**Background**

Builders of small assembly and packing machines need to push, pull and lift light loads along a straight line where there is no room for a rod to come out. They want a magnetic rodless air cylinder: a closed tube whose piston moves an outside slider through the wall. The machine guides the load itself.

**Goals**

- Useful travel of 200 mm, with no more than 1 mm over.
- At 5 bar, lift 2.7 kg at up to 400 mm/s. The link to the load adds up to 0.4 kg, which may also rest sideways on the slider.
- Hold at least 53.9 N between piston and slider before the magnets let go.
- Survive an occasional arrival at the end of travel with full load and speed. In regular duty the machine's shock absorbers stop such loads.

**Constraints**

- At most 310 mm long over everything, slider within 25 x 25 mm, mass at most 160 g.
- Filtered, oil-free air at 1.8 to 7 bar; proof pressure 10.5 bar.
- Surroundings from -10 to 60 °C, with light dust on the outside.
- Each end mounts in a bracket up to 3 mm thick with a 10.5 mm hole. The machine builder places the brackets to suit.
- The air fittings are M5 with a 4 mm stud and measure up to 8 mm across flats. Both must point the same way within 15 degrees.
- The load's link is drilled to suit the slider and held by M3 screws.
- 10,000 a year. This is a middle-priced product: cost matters, but not ahead of a dependable hold.

# The design

**What the load asks for**

Lifting load and link takes (2.7 + 0.4) x 9.81 = 30.4 N. Friction and acceleration come on top. At 400 mm/s the 2.7 kg carries 0.5 x 2.7 x 0.4² = 0.22 J into the end of travel, and the link another 0.03 J. Sideways, the slider bears 0.4 x 9.81 = 3.9 N.

**1. A 10 mm bore**

At 5 bar, an 8 mm bore gives 0.5 x 50.3 = 25 N and cannot lift the load. A 10 mm bore gives 0.5 x 78.5 = 39.3 N. A 12 mm bore gives 56.5 N, already more than the required hold, so it needs stronger magnets, or a jammed load could break the coupling at normal pressure. I take 10 mm.

**2. A thin tube between the magnets**

Every tenth of wall weakens the coupling, yet the ends need a thread. A 12 mm outside diameter leaves 1 mm of wall, and 0.75 mm behind the thread. Hoop stress at proof pressure is 1.05 x 5.35 / 0.65 = 8.6 MPa at the thinner gasket seat. With the 3.9 N at mid-span, the tube sags about 0.015 mm (FL³/48EI over 263 mm, I = 527 mm⁴). Stiffness and pressure therefore don't set the wall; the thread does. The tube is stainless 304, because a magnetic tube would short the flux between poles.

**3. Three magnets on each side of the wall**

Each stack has three 4 mm ring magnets between four 1.5 mm steel yokes, 18 mm in all. Like poles face each other within a stack, so the flux leaves through the yokes' rims. Unlike poles face across the wall. The yokes stand 0.25 mm off the tube on each side, which makes the gap from steel to steel 1.5 mm.

I estimate 59 N of hold at 60 °C with the weakest magnets. Force goes roughly with the number of magnets, so two would give about 39 N, which is too little. An odd number also means that the piston couples centrally only one way round, and assembly must respect that.

**4. Plastic rings keep steel off the tube**

Slit acetal rings guide both bodies with 0.1 mm of radial play. Pilot play adds up to 0.05 mm, so a yoke stays at least 0.1 mm off the wall. The piston has one two-way seal at one end and a felt ring at the other that stores grease. No moving seal separates the pressure from the room. Scrapers on the slider keep dust off its rings.

**5. A piston clamped on one shaft**

A 3.5 mm stainless 303 shaft with M3 ends pulls two brass piston ends against the stack. At 0.25 N m the clamp is about 0.25 / (0.2 x 0.003) = 417 N, or 100 MPa in the 2.3 mm relief. The threads in the piston ends are blind, so no air leaks along the shaft.

**6. A square slider held by snap rings**

The slider is 20 mm square and 38 mm long, with a 17 mm bore. Threaded end plugs would cost two more fine threads and need locking, so snap rings close it. Yoke, holder, spacer and snap ring bear metal on metal. Spacers of 1.4, 1.5 and 1.6 mm are picked to leave about 0.05 mm of end play.

Four M3 holes on a 28 x 15 mm pattern take the link. They break into the bore on their inner side from about 4 mm down. The ring holders are necked to 16 mm there, which clears screws that reach 4.5 mm.

**7. Two stops, one after the other**

The piston stops first: a urethane bumper meets the cap's spigot after 200.5 mm. The slider is then 1.25 mm short of the cap. A fast load carries it on against the magnets for 1.25 + 1.2 = 2.45 mm, until its snap ring meets the cap's rim. The poles alternate every 5.5 mm, so the pull peaks near half of that, 2.75 mm. The slider stops before the peak and is drawn back.

A rubber stop on the slider would be kinder, but needs length at both ends. I accept a metal stop for rare blows.

A 1.5 mm slot across the spigot lets air past the seated bumper. Without it, air would start on a 7.1 mm circle only, half of the piston's area.

**8. Screwed caps with ports in line**

Rolling the tube into a groove in each cap would be cheaper, but the piston could not come out for a new seal. I use M10.5 x 0.5 with five turns engaged, tightened to 2.5 N m. That clamps with about 1.4 kN by estimate, against 0.00105 kN/mm² x 89.9 mm² = 0.094 kN of air load at proof pressure. The thin mouth of the tube sees 1400 / 8.0 = 175 MPa, and soft 304 yields near 205 MPa. A slippery sealant could raise the clamp past that, so I must measure it before release and lower the torque if need be.

Threads on tube and caps are timed so that the ports line up within 10 degrees. The port sits 5 mm from the mounting shoulder. An 8 mm hexagon reaches 4.6 mm either way and clears both the bracket and the slider at its hard stop, the latter by 0.2 mm.

**Making 10,000 a year**

- Tube: sawn from drawn tube with a finished bore; ends turned and threaded.
- Caps, piston ends, shaft and ring holders: turned from bar or tube. Their main diameters share one axis, and only the caps and piston ends need milling afterwards.
- Slider body: sawn from solid 7075-T6 square bar, tapped while the wall is thick, then bored and grooved in line.
- Yokes and spacers: blanked from strip. The yokes are ground, since their thickness adds up along the stack.
- Wear rings and bumpers: moulded.
- Bought: magnets, piston seal, felt, scrapers, O-rings, snap rings and M10 x 1 nuts.

The product has no cables. Hoses, valve and throttles belong to the machine and end at the two M5 ports.

**Assembly and service**

1. Fit wear ring and bumper to each piston end, the seal to one and the felt to the other.
2. Screw the shaft into one end, stack yokes and magnets with like poles facing, and lock on the second end.
3. Put wear ring and scraper into each holder. Measure the outer stack and pick the spacers.
4. Load the slider from one end against its first snap ring, then fit the second.
5. Pass the slider onto the tube over a cone. Push the piston in through a foil sleeve that shields its seal from the thread, until it couples.
6. Screw in the caps with gaskets and removable sealant. Test pressure, leakage, starting pressure, travel and hold. Add the nuts.

For service, one cap comes off and the piston is drawn out.

**Check against the brief**

- Travel: 200 mm is met, with 200.5 mm nominal. The limit of 1 mm over is to be tested, since squeezed bumpers add to the travel.
- Lift at 5 bar: to be tested. 39.3 N against 30.4 N leaves 8.9 N for friction, run-up and the weight of piston and slider.
- 400 mm/s: to be tested, as friction decides the run-up. The air moves at only 0.4 x 78.5 / 7.1 = 4.4 m/s in the 3 mm passage.
- Link resting on the slider: met with its weight centred over the slider, 3.9 / (2 x 12 x 2.6) = 0.06 MPa on the two rings. At 0.4 m/s that makes 0.025 MPa m/s, where dry acetal bears about 0.1.
- Hold of 53.9 N: to be tested; 59 N estimated when hot.
- Occasional full-speed arrival: met by calculation, and to be tested. I estimate a 2 kN blow. The trailing snap ring bears on about 7.7 mm² of its groove, so 2000 / 7.7 = 260 MPa. A 6063 body would yield at that and bed in by about 0.01 mm. The body is therefore 7075-T6 with a yield of about 500 MPa, nearly twice the stress; it costs more and is bored from solid bar. This is still the weakest spot under the blow, and the blow is only an estimate.
- Length, slider, mass: met, 281 mm, 20 x 20 mm and about 137 g.
- Air supply: the low end, 1.8 bar, is to be tested; it gives 14 N before friction. Life on oil-free air isn't shown: an endurance run has to tell how long the felt's grease lasts. At 7 bar the piston pushes 55 N, slightly above the rated hold, so a jammed load can break the coupling. For hanging loads the machine needs a regulator set to 5 bar, which keeps the push to 39.3 N.
- Proof pressure: met by calculation, 8.6 MPa in the tube against a yield of about 205 MPa, and 0.094 kN on caps clamped with about 1.4 kN; each unit is tested.
- Temperature and dust: to be tested.
- Bracket: met; 3 mm of plate and a 4 mm nut fit on the 9 mm nose, whose 10 mm diameter passes the 10.5 mm hole.
- Fittings: direction met, within 10 degrees; 4 mm stud met, in 6 mm of thread. The room for 8 mm across flats is to be tested: at the hard stop the slider clears the fitting by 0.2 mm, less up to 0.1 mm of end play in its stack. A 10 mm fitting would be struck there. The tolerances of port and slider must first be added up; if they use up the rest, the port has to move toward the bracket, where 0.4 mm is free.
- Link screws: met, four M3, but they must reach no deeper than 4.5 mm.
- Cost: not costed.

There is no brake: a hanging load drops when air or coupling is lost, so the machine must guard against that. An interlocked guard has to keep people out from under the load, and a spring-applied clamp on the load's guide has to grip it before the guard opens. The cylinder's instructions demand both, along with the 5 bar limit for hanging loads. They also have the machine builder try guard and clamp on the finished machine, once with the air cut and once with the coupling broken.

Next, I have sliders run into the stop with full load and speed. Release waits for this.

design.py (build123d, millimetres) builds the pieces and their assembly, and ends with product, the parts list, where each made piece names the folder of its shop programs. Its other words: bodies: what moves as one, the first standing still; joins: how the copies of a body hold; joints: a tree, each at 0 in the pose drawn; flexible: thin and springy; stops: copies that meet at the end of a range; order: each copy with the way it comes from, and how far; show: about six seconds of the product at work; stands: false if it is held, hung or bolted down; mounted: what a wall, door or bench holds; yearly: how many are made in a year; spec: the ratings, loads, sizes and flows of such a product; drives: what moves each axis; tools: tool points with their payload.

FILE: design.py
"""Magnetically coupled rodless air cylinder, basic type: 10 mm bore, 200 mm stroke."""

import math

from build123d import *


# Main sizes
STROKE = 200
STROKE_OVER = 0.5  # the middle of its +1/0 tolerance
BORE = 10
TUBE_D = 12
END_GAP = 12.5  # mounting shoulder to slider at a stroke end
EDGE = 0.3  # usual chamfer and lead-in
FINE_EDGE = 0.2  # on narrow lands and thin rings
SLIP = 0.05  # play of a turned or ground pilot in its bore
RUNNING = 0.2  # play of a moulded wear ring on the tube
DRILL_POINT = 118
M3, M3_PITCH, M3_CORE = 3, 0.5, 2.5

# Slider body
SLIDER_W, SLIDER_L, SLIDER_BORE = 20, 38, 17
SLIDER_CORNER = 0.4
SNAP_GROOVE_D, SNAP_GROOVE_W, SNAP_LIP = 17.8, 1.1, 1.2  # groove for a 17 mm bore ring
LOAD_ALONG, LOAD_ACROSS = 28, 15  # four M3 holes for the load in the underside, 1 mm or more from sides and grooves
LOAD_DEPTH, LOAD_SINK = 4.5, 3.2

# End cap
CAP_D, CAP_L, CAP_FLATS = 15, 11, 13
RIM_W = 1.2  # the upper flat ends at a full rim, whose face is the slider's stop
NOSE_D, NOSE_PITCH, NOSE_L = 10, 1, 9  # M10 x 1 for the foot bracket
NOSE_CHAMFER = 0.7
NOSE_RELIEF_D, NOSE_RELIEF_W = 8.6, 1  # short, since the thin nut runs up to the shoulder
SPIGOT_D, SPIGOT_PITCH, SPIGOT_L = 10.5, 0.5, 5  # M10.5 x 0.5; its five turns are stronger than the tube's wall
PILOT_L = 1.1  # centres the cap in the tube's seat
GLAND_D, GLAND_W = 9.1, 1.3  # squeezes the 9 x 1 O-ring by a fifth
POCKET_D, POCKET_L = 6.5, 5  # takes the piston's boss at the stroke end
PASSAGE_D = 3
VENT_W, VENT_DEPTH = 1.5, 0.6  # lets the air past the seated bumper
PORT_D, PORT_PITCH, PORT_CORE = 5, 0.8, 4.2  # M5 air port in the lower flat, for a miniature fitting of up to 8 across flats
PORT_AT, PORT_DEPTH, PORT_DRILLED = 5, 6, 7.5  # an M5 fitting's 4 mm stud seats clear of the tap's lead
PORT_SINK = 5.2
CAP_TORQUE = 2.5  # N m
PORT_SKEW = 10  # degrees between the two ports at most: each cap's port is timed to its thread, and the tube's two threads to each other

# Tube
SEAT_D, SEAT_L = 10.7, 2.5  # for the gasket and the cap's pilot
MOUTH_D, MOUTH_ANGLE = 11.4, 25  # the lead-in opens 0.3 wider than the gasket stands on its groove
LEAD_IN, LEAD_IN_ANGLE = 0.3, 15  # outside, where the scrapers leave the fitting cone
TUBE_THREAD_L, TUBE_CORE = 6, 10.1  # the crests clear a foil sleeve that shields the piston seal on its way in

# Gasket and mounting nut
GASKET_BORE, GASKET_CORD = 9, 1
NUT_FLATS, NUT_T, NUT_CHAMFER_ANGLE = 14, 4, 30

# Magnet stacks: like poles face each other in a stack, unlike poles across the wall
MAGNETS, MAGNET_T, YOKE_T = 3, 4, 1.5
INNER_YOKE_D, OUTER_YOKE_HOLE = 9.5, 12.5  # the pole faces, 0.25 clear of the tube
INNER_MAGNET_D, INNER_MAGNET_HOLE = 9.3, 3.65  # set back from the pole faces, and loose on the shaft
OUTER_MAGNET_D, OUTER_MAGNET_HOLE = 16.85, 12.7  # likewise in the slider

# Piston shaft
SHAFT_D, SHAFT_PILOT_L = 3.5, 1.6
SHAFT_RELIEF_D, SHAFT_RELIEF_W, SHAFT_THREAD_L = 2.3, 1, 4
SHAFT_CHAMFER = 0.35

# Piston end, measured from the face that bears on the yoke
PISTON_D, PISTON_END_L = 9.5, 11
STEP_D, STEP_W = 7.1, 1.6  # with the last yoke, the groove of the seal or the felt
GREASE_AT, GREASE_W, GREASE_D = 2, 0.5, 9
WEAR_AT, WEAR_GROOVE_W, WEAR_GROOVE_D = 2.9, 1.8, 8
BOSS_D, NECK_D = 5.8, 5  # the bumper is stretched over the boss into the neck
SOCKET_L, PISTON_TAP_L = 1.9, 7.7  # pilot bore and blind M3 thread for the shaft
SLOT_W, SLOT_DEPTH = 1, 1  # for the driver

# Rings on the piston
WEAR_W, WEAR_SLIT = 1.6, 1
BUMPER_D, BUMPER_T = 9, 1
SEAL_D, SEAL_BORE, SEAL_W = 10.3, 6.8, 1.4  # free sizes; the gland squeezes it by a sixth
SEAL_BEAD, SEAL_WAIST, SEAL_RIB = 0.9, 0.6, 0.3
FELT_D, FELT_HOLE, FELT_T = 10.4, 7, 1.5  # free sizes; it wipes grease onto the bore

# Rings in the slider
GUIDE_D, GUIDE_W, GUIDE_SEAT_L = 14, 3, 3.2  # wear ring and its seat
HOLDER_HOLE = 12.6
HOLDER_NECK_D = 16  # clears the tips of the load's screws
SCRAPER_D, SCRAPER_HEEL, SCRAPER_L = 14.5, 2, 3  # free sizes
SCRAPER_SEAT_D, SCRAPER_SEAT_L = 14.4, 2.2  # grips the heel's rim and is deeper than the heel, so that no thrust passes through the rubber
SCRAPER_CLEAR, SCRAPER_LIP, SCRAPER_LIP_T = 12.7, 11.8, 0.3  # the lip presses on the tube
SPACER_D, SPACER_HOLE, SPACER_T = 16.8, 13.5, 1.5  # too thick to drop into a snap ring's groove
SNAP_T, SNAP_HOLE, SNAP_GAP = 1, 13.8, 3.6  # its lugs point outward, clear of the tube
SNAP_OFFSET, SNAP_LUG_W, SNAP_EYE, SNAP_EYE_R = 0.4, 2.6, 1, 7.8
SPACER_STEP = 0.1  # spacers come one step thinner and thicker too, and the pair is picked to suit the measured stack
STACK_PLAY = SPACER_STEP / 2  # end play in all; yoke, holder, spacer and snap ring bear metal on metal

SLIDER_AT = -2  # from mid-stroke
CAP_TURN = 45
NEAR_NUT_TURN, FAR_NUT_TURN = 12, -25

# Ratings
WORKING_BAR, HIGHEST_BAR, PROOF_BAR = 5, 7, 10.5
BREAKAWAY = 53.9  # N, the least that the coupling holds; beyond it the slider slips, which limits the force
SPEED = 400
PAYLOAD, BRACKET = 2.7, 0.4  # kg: lifted on a guide of its own, and borne by the slider
STOP_BLOW = 2000  # N on the slider's stop, when the payload is lowered onto it at full speed; an estimate for a mounting of 10 kN/mm

# Sizes that follow
SHOULDER = STROKE / 2 + SLIDER_L / 2 + END_GAP  # from the tube's middle
TUBE_L = 2 * (SHOULDER - CAP_L)
STOP_FACE = CAP_L + SPIGOT_L  # from the shoulder
GLAND_AT = CAP_L + PILOT_L
PILOT_D = SEAT_D - SLIP
LEAD_IN_RISE = LEAD_IN * math.tan(math.radians(LEAD_IN_ANGLE))
MOUTH_RISE = (MOUTH_D - SEAT_D) / 2
MOUTH_L = MOUTH_RISE / math.tan(math.radians(MOUTH_ANGLE))
FLAT_L = CAP_L - RIM_W
PASSAGE_L = STOP_FACE - PORT_AT
STACK_PITCH = MAGNET_T + YOKE_T
STACK_L = MAGNETS * STACK_PITCH + YOKE_T
TRAVEL = STROKE + STROKE_OVER
PISTON_FACE = SHOULDER - STOP_FACE - TRAVEL / 2 - BUMPER_T - STACK_L / 2  # where the bumper lies on a piston end
SHAFT_BODY_L = STACK_L + 2 * SHAFT_PILOT_L
SHAFT_L = SHAFT_BODY_L + 2 * (SHAFT_RELIEF_W + SHAFT_THREAD_L)
SOCKET_D = SHAFT_D + SLIP
M3_RUNOUT = 1.5 * M3_PITCH  # drilled below the thread
LOAD_TAPPED = LOAD_DEPTH + 2 * M3_PITCH  # with the tap's lead
HOLDER_D = SLIDER_BORE - SLIP
HOLDER_LAND = (LOAD_ALONG - M3 - STACK_L) / 2  # ends where the load's holes begin
SPACER_AT = (SLIDER_L - STACK_L) / 2 - SNAP_LIP - SNAP_T - SPACER_T  # from the last yoke
HOLDER_L = SPACER_AT - STACK_PLAY / 2
AXIS_Z = SLIDER_W / 2
THRUST = WORKING_BAR / 10 * math.pi * BORE**2 / 4

UP = (Align.CENTER, Align.CENTER, Align.MIN)
DOWN = (Align.CENTER, Align.CENTER, Align.MAX)


def rim(builder, d, z):
    """The round edge of diameter d at height z."""
    return [e for e in builder.edges().filter_by(GeomType.CIRCLE) if abs(2 * e.radius - d) < 1e-4 and (e.arc_center - Vector(0, 0, z)).length < 1e-4]


def annulus(outside, inside, z=0):
    """A ring's outline at height z."""
    with BuildSketch(Plane.XY.offset(z)) as sketch:
        Circle(outside / 2)
        Circle(inside / 2, mode=Mode.SUBTRACT)
    return sketch.sketch


def point_length(d):
    """The length of a drill's point."""
    return d / 2 / math.tan(math.radians(DRILL_POINT / 2))


def drilled(d, depth):
    """A blind hole from z = 0 downward, with the drill's point."""
    with BuildPart() as hole:
        with BuildSketch(Plane.XZ):
            Polygon((0, 0), (0, -depth - point_length(d)), (d / 2, -depth), (d / 2, 0), align=None)
        revolve(axis=Axis.Z)
    return hole.part


def make_tube():
    with BuildPart() as tube:
        extrude(annulus(TUBE_D, BORE), amount=TUBE_L / 2)
        with Locations((0, 0, TUBE_L / 2)):
            CounterBoreHole(SPIGOT_D / 2, SEAT_D / 2, SEAT_L, TUBE_THREAD_L)
        for d, rise, length in ((SEAT_D, MOUTH_RISE, MOUTH_L), (TUBE_D, LEAD_IN_RISE, LEAD_IN)):
            chamfer(rim(tube, d, TUBE_L / 2), rise, length, reference=tube.faces().sort_by(Axis.Z)[-1])
        mirror(about=Plane.XY)
    return tube.part


def make_end_cap():
    """The mounting shoulder lies at z = 0, the nose points to +z and the port to +y."""
    with BuildPart() as cap:
        Cylinder(CAP_D / 2, CAP_L, align=DOWN)
        chamfer(rim(cap, CAP_D, 0), EDGE)
        chamfer(rim(cap, CAP_D, -CAP_L), FINE_EDGE)
        # nose
        Cylinder(NOSE_D / 2, NOSE_L, align=UP)
        chamfer(rim(cap, NOSE_D, NOSE_L), NOSE_CHAMFER)
        extrude(annulus(CAP_D, NOSE_RELIEF_D), amount=NOSE_RELIEF_W, mode=Mode.SUBTRACT)
        # spigot with pilot, gasket groove and thread
        Cylinder(PILOT_D / 2, GLAND_AT, align=DOWN)
        Cylinder(SPIGOT_D / 2, STOP_FACE, align=DOWN)
        extrude(annulus(CAP_D, GLAND_D, -GLAND_AT), amount=-GLAND_W, mode=Mode.SUBTRACT)
        chamfer(rim(cap, SPIGOT_D, -STOP_FACE), EDGE)
        # pocket and air passage
        with Locations(Plane((0, 0, -STOP_FACE), z_dir=(0, 0, -1))):
            add(drilled(POCKET_D, POCKET_L), mode=Mode.SUBTRACT)
            add(drilled(PASSAGE_D, PASSAGE_L), mode=Mode.SUBTRACT)
        chamfer(rim(cap, POCKET_D, -STOP_FACE), EDGE)
        with Locations((0, 0, -STOP_FACE)):
            Box(CAP_D, VENT_W, VENT_DEPTH, align=UP, mode=Mode.SUBTRACT)
        # spanner flat, up to the rim
        with Locations((0, -CAP_FLATS / 2, 0)):
            Box(CAP_D, CAP_D, FLAT_L, align=(Align.CENTER, Align.MAX, Align.MAX), mode=Mode.SUBTRACT)
        # the port's flat runs right through, which leaves room for the fitting and its spanner
        split(bisect_by=Plane.XZ.offset(-CAP_FLATS / 2), keep=Keep.TOP)
        # port
        with Locations(Plane((0, CAP_FLATS / 2, -PORT_AT), z_dir=(0, 1, 0))):
            add(drilled(PORT_CORE, PORT_DRILLED), mode=Mode.SUBTRACT)
            CounterSinkHole(PORT_D / 2, PORT_SINK / 2, PORT_DEPTH, 90)
    return cap.part


def make_tube_gasket():
    with BuildPart() as gasket:
        Torus((GASKET_BORE + GASKET_CORD) / 2, GASKET_CORD / 2)
    return gasket.part


def make_mounting_nut():
    corners = NUT_FLATS / math.cos(math.radians(30))
    rise = (corners - NUT_FLATS) / 2
    with BuildPart() as nut:
        extrude(annulus(corners + FINE_EDGE, NOSE_D), amount=NUT_T)
        for z in (0, NUT_T):
            face = nut.faces().filter_by(Axis.Z).sort_by_distance((0, 0, z))[0]
            chamfer(rim(nut, corners + FINE_EDGE, z), rise + FINE_EDGE, angle=NUT_CHAMFER_ANGLE, reference=face)
        chamfer(rim(nut, NOSE_D, 0) + rim(nut, NOSE_D, NUT_T), EDGE)
        with BuildSketch():
            RegularPolygon(NUT_FLATS / 2, 6, major_radius=False)
        extrude(amount=NUT_T, mode=Mode.INTERSECT)
    return nut.part


def make_piston_shaft():
    with BuildPart() as shaft:
        Cylinder(SHAFT_D / 2, SHAFT_BODY_L / 2, align=UP)
        Cylinder(M3 / 2, SHAFT_L / 2, align=UP)
        extrude(annulus(SHAFT_D, SHAFT_RELIEF_D, SHAFT_BODY_L / 2), amount=SHAFT_RELIEF_W, mode=Mode.SUBTRACT)
        chamfer(rim(shaft, M3, SHAFT_L / 2), SHAFT_CHAMFER)
        chamfer(rim(shaft, SHAFT_D, SHAFT_BODY_L / 2), EDGE)
        mirror(about=Plane.XY)
    return shaft.part


def make_piston_end():
    """The face that bears on the yoke lies at z = 0. The thread is blind, so that no air passes along the shaft."""
    with BuildPart() as end:
        Cylinder(PISTON_D / 2, PISTON_FACE, align=UP)
        Cylinder(BOSS_D / 2, PISTON_END_L, align=UP)
        for d, at, width in ((STEP_D, 0, STEP_W), (GREASE_D, GREASE_AT, GREASE_W), (WEAR_GROOVE_D, WEAR_AT, WEAR_GROOVE_W), (NECK_D, PISTON_FACE, BUMPER_T)):
            extrude(annulus(BORE, d, at), amount=width, mode=Mode.SUBTRACT)
        chamfer(rim(end, STEP_D, 0) + rim(end, BOSS_D, PISTON_END_L), EDGE)
        chamfer(rim(end, PISTON_D, PISTON_FACE), FINE_EDGE)
        with Locations(Plane((0, 0, 0), z_dir=(0, 0, -1))):
            add(drilled(M3_CORE, PISTON_TAP_L + M3_RUNOUT), mode=Mode.SUBTRACT)
            CounterBoreHole(M3 / 2, SOCKET_D / 2, SOCKET_L, PISTON_TAP_L)
        chamfer(rim(end, SOCKET_D, 0), EDGE)
        with Locations((0, 0, PISTON_END_L)):
            Box(PISTON_D, SLOT_W, SLOT_DEPTH, align=DOWN, mode=Mode.SUBTRACT)
    return end.part


def make_inner_yoke():
    with BuildPart() as yoke:
        extrude(annulus(INNER_YOKE_D, SOCKET_D), amount=YOKE_T)
    return yoke.part


def make_inner_magnet():
    with BuildPart() as magnet:
        extrude(annulus(INNER_MAGNET_D, INNER_MAGNET_HOLE), amount=MAGNET_T)
        chamfer(magnet.edges().filter_by(GeomType.CIRCLE), FINE_EDGE)
    return magnet.part


def make_piston_seal():
    """Two beads joined by a waist, with a rib that keeps the ring upright; its middle lies at z = 0."""
    inner, outer = (SEAL_BORE + SEAL_BEAD) / 2, (SEAL_D - SEAL_BEAD) / 2
    with BuildPart() as seal:
        with BuildSketch(Plane.XZ):
            with Locations((inner, 0), (outer, 0)):
                Circle(SEAL_BEAD / 2)
            with Locations(((inner + outer) / 2, 0)):
                Rectangle(outer - inner, SEAL_WAIST)
            with Locations((inner, 0)):
                Rectangle(SEAL_RIB, SEAL_W)
        revolve(axis=Axis.Z)
    return seal.part


def make_grease_felt():
    with BuildPart() as felt:
        extrude(annulus(FELT_D, FELT_HOLE), amount=FELT_T)
    return felt.part


def make_piston_wear_ring():
    with BuildPart() as ring:
        extrude(annulus(BORE - RUNNING, WEAR_GROOVE_D), amount=WEAR_W)
        chamfer(rim(ring, BORE - RUNNING, WEAR_W), FINE_EDGE)
        with Locations((-BORE / 2, 0)):  # the slit lets it open over the piston end
            Box(BORE / 2, WEAR_SLIT, WEAR_W, align=UP, mode=Mode.SUBTRACT)
    return ring.part


def make_bumper():
    with BuildPart() as bumper:
        extrude(annulus(BUMPER_D, NECK_D), amount=BUMPER_T)
        fillet(rim(bumper, BUMPER_D, BUMPER_T), EDGE)
    return bumper.part


def make_slider_body():
    """The tapped face looks to +y."""
    with BuildPart() as body:
        with BuildSketch() as section:
            Rectangle(SLIDER_W, SLIDER_W)
            chamfer(section.vertices(), SLIDER_CORNER)
            Circle(SLIDER_BORE / 2, mode=Mode.SUBTRACT)
        extrude(amount=SLIDER_L / 2)
        chamfer(body.edges().group_by(Axis.Z)[-1], EDGE)
        extrude(annulus(SNAP_GROOVE_D, TUBE_D, SLIDER_L / 2 - SNAP_LIP), amount=-SNAP_GROOVE_W, mode=Mode.SUBTRACT)
        mirror(about=Plane.XY)
        with Locations(Plane((0, SLIDER_W / 2, 0), x_dir=(0, 0, 1), z_dir=(0, 1, 0))):
            with GridLocations(LOAD_ALONG, LOAD_ACROSS, 2, 2):
                add(drilled(M3_CORE, LOAD_TAPPED + M3_RUNOUT), mode=Mode.SUBTRACT)
                CounterSinkHole(M3 / 2, LOAD_SINK / 2, LOAD_TAPPED, 90)
    return body.part


def make_outer_yoke():
    with BuildPart() as yoke:
        extrude(annulus(HOLDER_D, OUTER_YOKE_HOLE), amount=YOKE_T)
    return yoke.part


def make_outer_magnet():
    with BuildPart() as magnet:
        extrude(annulus(OUTER_MAGNET_D, OUTER_MAGNET_HOLE), amount=MAGNET_T)
        chamfer(magnet.edges().filter_by(GeomType.CIRCLE), FINE_EDGE)
    return magnet.part


def make_ring_holder():
    """The face that bears on the yoke lies at z = 0, with the wear ring's seat; the scraper's seat is at the other end."""
    with BuildPart() as holder:
        extrude(annulus(HOLDER_D, HOLDER_HOLE), amount=HOLDER_L)
        Cylinder(GUIDE_D / 2, GUIDE_SEAT_L, align=UP, mode=Mode.SUBTRACT)
        with Locations((0, 0, HOLDER_L)):
            Cylinder(SCRAPER_SEAT_D / 2, SCRAPER_SEAT_L, align=DOWN, mode=Mode.SUBTRACT)
        extrude(annulus(SLIDER_BORE, HOLDER_NECK_D, HOLDER_LAND), amount=HOLDER_L, mode=Mode.SUBTRACT)
        chamfer(rim(holder, HOLDER_D, 0) + rim(holder, GUIDE_D, 0) + rim(holder, HOLDER_D, HOLDER_LAND), EDGE)
        chamfer(rim(holder, HOLDER_NECK_D, HOLDER_L) + rim(holder, SCRAPER_SEAT_D, HOLDER_L), FINE_EDGE)
    return holder.part


def make_slider_wear_ring():
    with BuildPart() as ring:
        extrude(annulus(GUIDE_D, TUBE_D + RUNNING), amount=GUIDE_W)
        chamfer(rim(ring, TUBE_D + RUNNING, 0) + rim(ring, TUBE_D + RUNNING, GUIDE_W) + rim(ring, GUIDE_D, GUIDE_W), FINE_EDGE)
        with Locations((-GUIDE_D / 2, 0)):  # the slit lets it take the size of its seat
            Box(GUIDE_D / 2, WEAR_SLIT, GUIDE_W, align=UP, mode=Mode.SUBTRACT)
    return ring.part


def make_scraper():
    """The heel stands on z = 0, and the lip leans out of the slider."""
    clear, lip = SCRAPER_CLEAR / 2, SCRAPER_LIP / 2
    with BuildPart() as scraper:
        with BuildSketch(Plane.XZ):
            Polygon((clear, 0), (SCRAPER_D / 2, 0), (SCRAPER_D / 2, SCRAPER_HEEL), (clear + SCRAPER_LIP_T, SCRAPER_HEEL), (lip + SCRAPER_LIP_T, SCRAPER_L), (lip, SCRAPER_L), (clear, SCRAPER_HEEL / 2), align=None)
        revolve(axis=Axis.Z)
        chamfer(rim(scraper, SCRAPER_D, 0), FINE_EDGE)
    return scraper.part


def make_spacer():
    with BuildPart() as spacer:
        extrude(annulus(SPACER_D, SPACER_HOLE), amount=SPACER_T)
    return spacer.part


def make_snap_ring():
    """Drawn sprung into its groove, with the gap at +y."""
    across = (SNAP_GAP + SNAP_LUG_W) / 2
    with BuildPart() as ring:
        with BuildSketch():
            with Locations((0, -SNAP_OFFSET)):
                Circle(SNAP_GROOVE_D / 2 - SNAP_OFFSET - SLIP)  # off centre: it thins toward the lugs
            Rectangle(SNAP_GAP + 2 * SNAP_LUG_W, SNAP_GROOVE_D, align=(Align.CENTER, Align.MIN))
            Circle(SNAP_GROOVE_D / 2, mode=Mode.INTERSECT)
            Circle(SNAP_HOLE / 2, mode=Mode.SUBTRACT)
            Rectangle(SNAP_GAP, SNAP_GROOVE_D, align=(Align.CENTER, Align.MIN), mode=Mode.SUBTRACT)
            with Locations((0, math.sqrt(SNAP_EYE_R**2 - across**2))), GridLocations(2 * across, 0, 2, 1):
                Circle(SNAP_EYE / 2, mode=Mode.SUBTRACT)  # for the pliers
        extrude(amount=SNAP_T)
    return ring.part


# Places: a piece's z runs along the tube, and its +y looks at the floor
CENTRE = Pos(0, 0, AXIS_Z) * Rot(-90, 0, 0)
ENDS = (Rot(0, 180, 0), Rot(0, 0, 0))  # the near end, the far end
BARREL = CENTRE * Rot(0, 0, -CAP_TURN)
CARRIAGE = CENTRE * Pos(0, 0, SLIDER_AT)
SHOULDERS = [BARREL * end * Pos(0, 0, SHOULDER) for end in ENDS]
STACK_ENDS = [CARRIAGE * end * Pos(0, 0, STACK_L / 2) for end in ENDS]
YOKES = [CARRIAGE * Pos(0, 0, k * STACK_PITCH - STACK_L / 2) for k in range(MAGNETS + 1)]
RINGS = [place * Pos(0, 0, YOKE_T) for place in YOKES[:-1]]

if __name__ == "__main__":
    end_cap, tube_gasket, mounting_nut = make_end_cap(), make_tube_gasket(), make_mounting_nut()
    piston_end, piston_wear_ring, bumper = make_piston_end(), make_piston_wear_ring(), make_bumper()
    inner_yoke, inner_magnet, outer_yoke, outer_magnet = make_inner_yoke(), make_inner_magnet(), make_outer_yoke(), make_outer_magnet()
    ring_holder, slider_wear_ring, scraper = make_ring_holder(), make_slider_wear_ring(), make_scraper()
    spacer, snap_ring = make_spacer(), make_snap_ring()
    assembly = Compound(children=[
        BARREL * make_tube(),  # Tube-1
        *[place * end_cap for place in SHOULDERS],  # End cap
        *[place * Pos(0, 0, -GLAND_AT - GLAND_W / 2) * tube_gasket for place in SHOULDERS],  # Tube gasket
        CENTRE * Rot(0, 0, NEAR_NUT_TURN) * ENDS[0] * Pos(0, 0, SHOULDER) * mounting_nut,  # Mounting nut-1
        CENTRE * Rot(0, 0, FAR_NUT_TURN) * ENDS[1] * Pos(0, 0, SHOULDER) * mounting_nut,  # Mounting nut-2
        CARRIAGE * make_piston_shaft(),  # Piston shaft-1
        *[place * piston_end for place in STACK_ENDS],  # Piston end
        *[place * inner_yoke for place in YOKES],  # Inner yoke
        *[place * inner_magnet for place in RINGS],  # Inner magnet
        STACK_ENDS[0] * Pos(0, 0, STEP_W / 2) * make_piston_seal(),  # Piston seal-1
        STACK_ENDS[1] * Pos(0, 0, STEP_W - FELT_T) * make_grease_felt(),  # Grease felt-1
        *[place * Pos(0, 0, WEAR_AT) * piston_wear_ring for place in STACK_ENDS],  # Piston wear ring
        *[place * Pos(0, 0, PISTON_FACE) * bumper for place in STACK_ENDS],  # Bumper
        CARRIAGE * make_slider_body(),  # Slider body-1
        *[place * outer_yoke for place in YOKES],  # Outer yoke
        *[place * outer_magnet for place in RINGS],  # Outer magnet
        *[place * ring_holder for place in STACK_ENDS],  # Ring holder
        *[place * slider_wear_ring for place in STACK_ENDS],  # Slider wear ring
        *[place * Pos(0, 0, HOLDER_L - SCRAPER_SEAT_L) * scraper for place in STACK_ENDS],  # Scraper
        *[place * Pos(0, 0, SPACER_AT) * spacer for place in STACK_ENDS],  # Spacer
        *[place * Pos(0, 0, SPACER_AT + SPACER_T) * snap_ring for place in STACK_ENDS],  # Snap ring
    ])


def copies(name, count=2):
    return [f"{name}-{k + 1}" for k in range(count)]


def thread(male, d, pitch, z0, z1):
    return {"male": male, "d": d, "pitch": pitch, "from": [0, 0, z0], "to": [0, 0, z1]}


def put(copy, side=0, travel=20):
    """A step of the assembly, from the near (-1) or the far end (1)."""
    return {"put": [copy], "from": [0, side, 0], "travel": travel} if side else {"put": [copy]}


def stack(which, travel):
    """Yokes and magnets in turn, from the far end."""
    names = [f"{which} {kind}-{k + 1}" for k in range(MAGNETS + 1) for kind in ("yoke", "magnet")][:-1]
    return [put(name, 1, travel) for name in names]


def at(place, *point):
    return list((place * Pos(*point)).position)


SIDES = ((1, -1), (2, 1))  # the number of a copy, and its end of the cylinder
MIDDLE, ALONG = at(CARRIAGE, 0, 0, 0), [0, 1, 0]
NEAR_STOP, FAR_STOP = -TRAVEL / 2 - SLIDER_AT, TRAVEL / 2 - SLIDER_AT

product = {
    "name": "Magnetically coupled rodless air cylinder, 10 mm bore, 200 mm stroke",
    "yearly": 10000,
    "pieces": {
        "Tube": {"folder": "tube", "material": "stainless steel 304", "finish": "polished stainless steel",
                 "threads": [thread(False, SPIGOT_D, SPIGOT_PITCH, s * (TUBE_L / 2 - SEAT_L), s * (TUBE_L / 2 - TUBE_THREAD_L)) for s in (-1, 1)]},
        "End cap": {"folder": "end_cap", "material": "aluminium 6061-T6", "finish": "aluminium",
                    "threads": [thread(True, NOSE_D, NOSE_PITCH, NOSE_RELIEF_W, NOSE_L), thread(True, SPIGOT_D, SPIGOT_PITCH, -GLAND_AT - GLAND_W, -STOP_FACE)]},
        "Tube gasket": {"bought": "ORING 9x1", "material": "rubber NBR", "finish": "black rubber"},
        "Mounting nut": {"bought": "thin mounting nut M10x1, hexagon 14, 4 thick", "material": "steel", "finish": "nickel", "grams": 2.8,
                         "threads": [thread(False, NOSE_D, NOSE_PITCH, 0, NUT_T)]},
        "Piston shaft": {"folder": "piston_shaft", "material": "stainless steel 303", "finish": "stainless steel",
                         "threads": [thread(True, M3, M3_PITCH, s * (SHAFT_L / 2 - SHAFT_THREAD_L), s * SHAFT_L / 2) for s in (-1, 1)]},
        "Piston end": {"folder": "piston_end", "material": "brass C360", "finish": "nickel", "threads": [thread(False, M3, M3_PITCH, SOCKET_L, PISTON_TAP_L)]},
        "Inner yoke": {"folder": "inner_yoke", "material": "steel DC01", "finish": "zinc steel"},
        "Inner magnet": {"bought": "ring magnet 9.3 x 3.65 x 4, ground to 0.05, magnetised along, neodymium N50M", "material": "neodymium magnet", "finish": "nickel", "grams": 1.7},
        "Piston seal": {"bought": "two-way pneumatic piston seal 10 x 7 x 1.4, NBR", "material": "rubber NBR", "finish": "black rubber", "grams": 0.05},
        "Grease felt": {"bought": "felt ring 10.4 x 7 x 1.5", "material": "felt", "finish": "white felt", "grams": 0.02},
        "Piston wear ring": {"folder": "piston_wear_ring", "material": "acetal (POM)", "finish": "white plastic", "flexible": True},
        "Bumper": {"folder": "bumper", "material": "TPU", "finish": "#d9b44a plastic"},
        "Slider body": {"folder": "slider_body", "material": "aluminium 7075-T6", "finish": "aluminium"},
        "Outer yoke": {"folder": "outer_yoke", "material": "steel DC01", "finish": "zinc steel"},
        "Outer magnet": {"bought": "ring magnet 16.85 x 12.7 x 4, ground to 0.05, magnetised along, neodymium N50M", "material": "neodymium magnet", "finish": "nickel", "grams": 2.9},
        "Ring holder": {"folder": "ring_holder", "material": "aluminium 6061-T6", "finish": "aluminium"},
        "Slider wear ring": {"folder": "slider_wear_ring", "material": "acetal (POM)", "finish": "white plastic", "flexible": True},
        "Scraper": {"bought": "pneumatic scraper ring 12 x 14.5 x 2 / 3, NBR", "material": "rubber NBR", "finish": "black rubber", "grams": 0.12},
        "Spacer": {"folder": "spacer", "material": "steel DC01", "finish": "nickel"},
        "Snap ring": {"bought": "inverted bore circlip 17 x 1, groove 17.8 x 1.1", "material": "spring steel", "finish": "blackened spring steel", "grams": 0.6, "flexible": True},
    },
    "bodies": {
        "barrel": ["Tube-1", *copies("End cap"), *copies("Tube gasket"), *copies("Mounting nut")],
        "piston": ["Piston shaft-1", *copies("Piston end"), *copies("Inner yoke", MAGNETS + 1), *copies("Inner magnet", MAGNETS),
                   "Piston seal-1", "Grease felt-1", *copies("Piston wear ring"), *copies("Bumper")],
        "slider": ["Slider body-1", *copies("Outer yoke", MAGNETS + 1), *copies("Outer magnet", MAGNETS), *copies("Ring holder"),
                   *copies("Slider wear ring"), *copies("Scraper"), *copies("Spacer"), *copies("Snap ring")],
    },
    "joins": [
        *[[f"Snap ring-{n}", "Slider body-1", "snap"] for n, _ in SIDES],
        *[[f"End cap-{n}", "Tube-1", "glue"] for n, _ in SIDES],  # screwed home with removable thread sealant; the timed threads bring the ports in line
        *[[f"Piston end-{n}", "Piston shaft-1", "glue"] for n, _ in SIDES],  # screwed to 0.25 N m, with thread locker
    ],
    "joints": [
        {"name": "stroke", "type": "slide", "on": "barrel", "moves": "piston", "at": MIDDLE, "axis": ALONG, "range": [NEAR_STOP, FAR_STOP]},
        {"name": "spin", "type": "hinge", "on": "piston", "moves": "slider", "at": MIDDLE, "axis": ALONG},
    ],
    # The bumpers stop the piston. The coupling then brakes slider and load over 2.45 mm: 0.1 J when level, 0.035 J with the payload hanging.
    # What is left of the payload's 0.22 J at full speed ends on the cap's rim, against the snap ring lying flat on its spacer. There the coupling
    # is short of its peak and draws the slider back, the scraper's lip is 1.7 mm from the cap, and the slider is clear of the fitting.
    # For steady duty above those energies the host machine stops the load on a shock absorber, as with all cylinders of this type
    "stops": [{"joint": "stroke", "at": NEAR_STOP, "between": ["Bumper-1", "End cap-1"]}, {"joint": "stroke", "at": FAR_STOP, "between": ["Bumper-2", "End cap-2"]}],
    # Supply: air at 1.8 to 7 bar from the host machine's 5/2 valve to the two M5 ports. There are no cables, boards, sensors or brake.
    # rated: the thrust at 5 bar, before the friction of seals and wear rings; peak: the coupling's rating
    "drives": [{"joint": "stroke", "by": ["Tube-1", "Piston end-1"], "rated": round(THRUST, 1), "peak": BREAKAWAY, "speed": SPEED, "brake": False}],
    # The slider lifts the payload through a floating bracket, and a guide of the host machine bears its moments
    "tools": [{"on": "Slider body-1", "at": at(CARRIAGE, 0, SLIDER_W / 2, 0), "payload_kg": PAYLOAD}],
    "order": [
        put("Tube-1"),
        *[{"group": f"piston end {n}", "steps": [put(f"Piston end-{n}"), put(f"Piston wear ring-{n}", side), put(f"Bumper-{n}", side), put(ring, -side)]}
          for (n, side), ring in zip(SIDES, ("Piston seal-1", "Grease felt-1"))],
        {"group": "piston", "steps": [put("@piston end 1"), put("Piston shaft-1", 1), *stack("Inner", SHAFT_L), put("@piston end 2", 1)]},
        *[{"group": f"holder {n}", "steps": [put(f"Ring holder-{n}"), put(f"Slider wear ring-{n}", -side), put(f"Scraper-{n}", side)]} for n, side in SIDES],
        {"group": "slider", "steps": [put("Slider body-1"), put("Snap ring-1", -1), put("Spacer-1", 1, SLIDER_L), put("@holder 1", 1, SLIDER_L),
                                      *stack("Outer", SLIDER_L), put("@holder 2", 1), put("Spacer-2", 1), put("Snap ring-2", 1)]},
        put("@slider", 1, STROKE),  # over a lead-in cone
        put("@piston", 1, STROKE),  # through a foil sleeve, until it couples
        *[{"group": f"cap {n}", "steps": [put(f"End cap-{n}"), put(f"Tube gasket-{n}", -side)]} for n, side in SIDES],
        *[put(f"@cap {n}", side) for n, side in SIDES],
        *[put(f"Mounting nut-{n}", side) for n, side in SIDES],
    ],
    "show": [
        {"move": {"stroke": FAR_STOP}, "seconds": 1},
        {"move": {"stroke": NEAR_STOP}, "seconds": 1.5},
        {"move": {"stroke": FAR_STOP}, "seconds": 1},
        {"move": {"stroke": 0}, "seconds": 1},
        {"move": {"spin": 360}, "seconds": 2},
    ],
    "stands": False,
    "mounted": copies("End cap"),  # in use, each nut clamps a bracket against its cap's shoulder
    "spec": {
        "size": [2 * (SHOULDER + NOSE_L), SLIDER_W, SLIDER_W],
        "grams": 137,
        "mates": [["End cap-1", "M10x1"], ["End cap-2", "M10x1"], ["End cap-1", "M5"], ["End cap-2", "M5"], ["Slider body-1", "M3"]],
        "work": [{"drive": "stroke", "by": "fluid", "out": "stroke", "travel": STROKE, "newtons": round(PAYLOAD * 9.81, 1), "rated": round(THRUST, 1)}],
        "loads": [{"in": "Tube-1", "bar": PROOF_BAR}, {"joint": "stroke", "newtons": BREAKAWAY}, {"on": "Slider body-1", "newtons": round(BRACKET * 9.81, 1), "way": [0, 0, -1]},
                  {"on": "End cap-2", "newtons": STOP_BLOW, "way": ALONG}],
        # from each port to its side of the piston
        "flows": [{"of": "air", "bar": HIGHEST_BAR, "in": at(cap, 0, CAP_FLATS / 2 - 1, -PORT_AT), "out": at(end, 0, 0, PISTON_END_L + 1), "bore": PASSAGE_D} for cap, end in zip(SHOULDERS, STACK_ENDS)],
    },
}
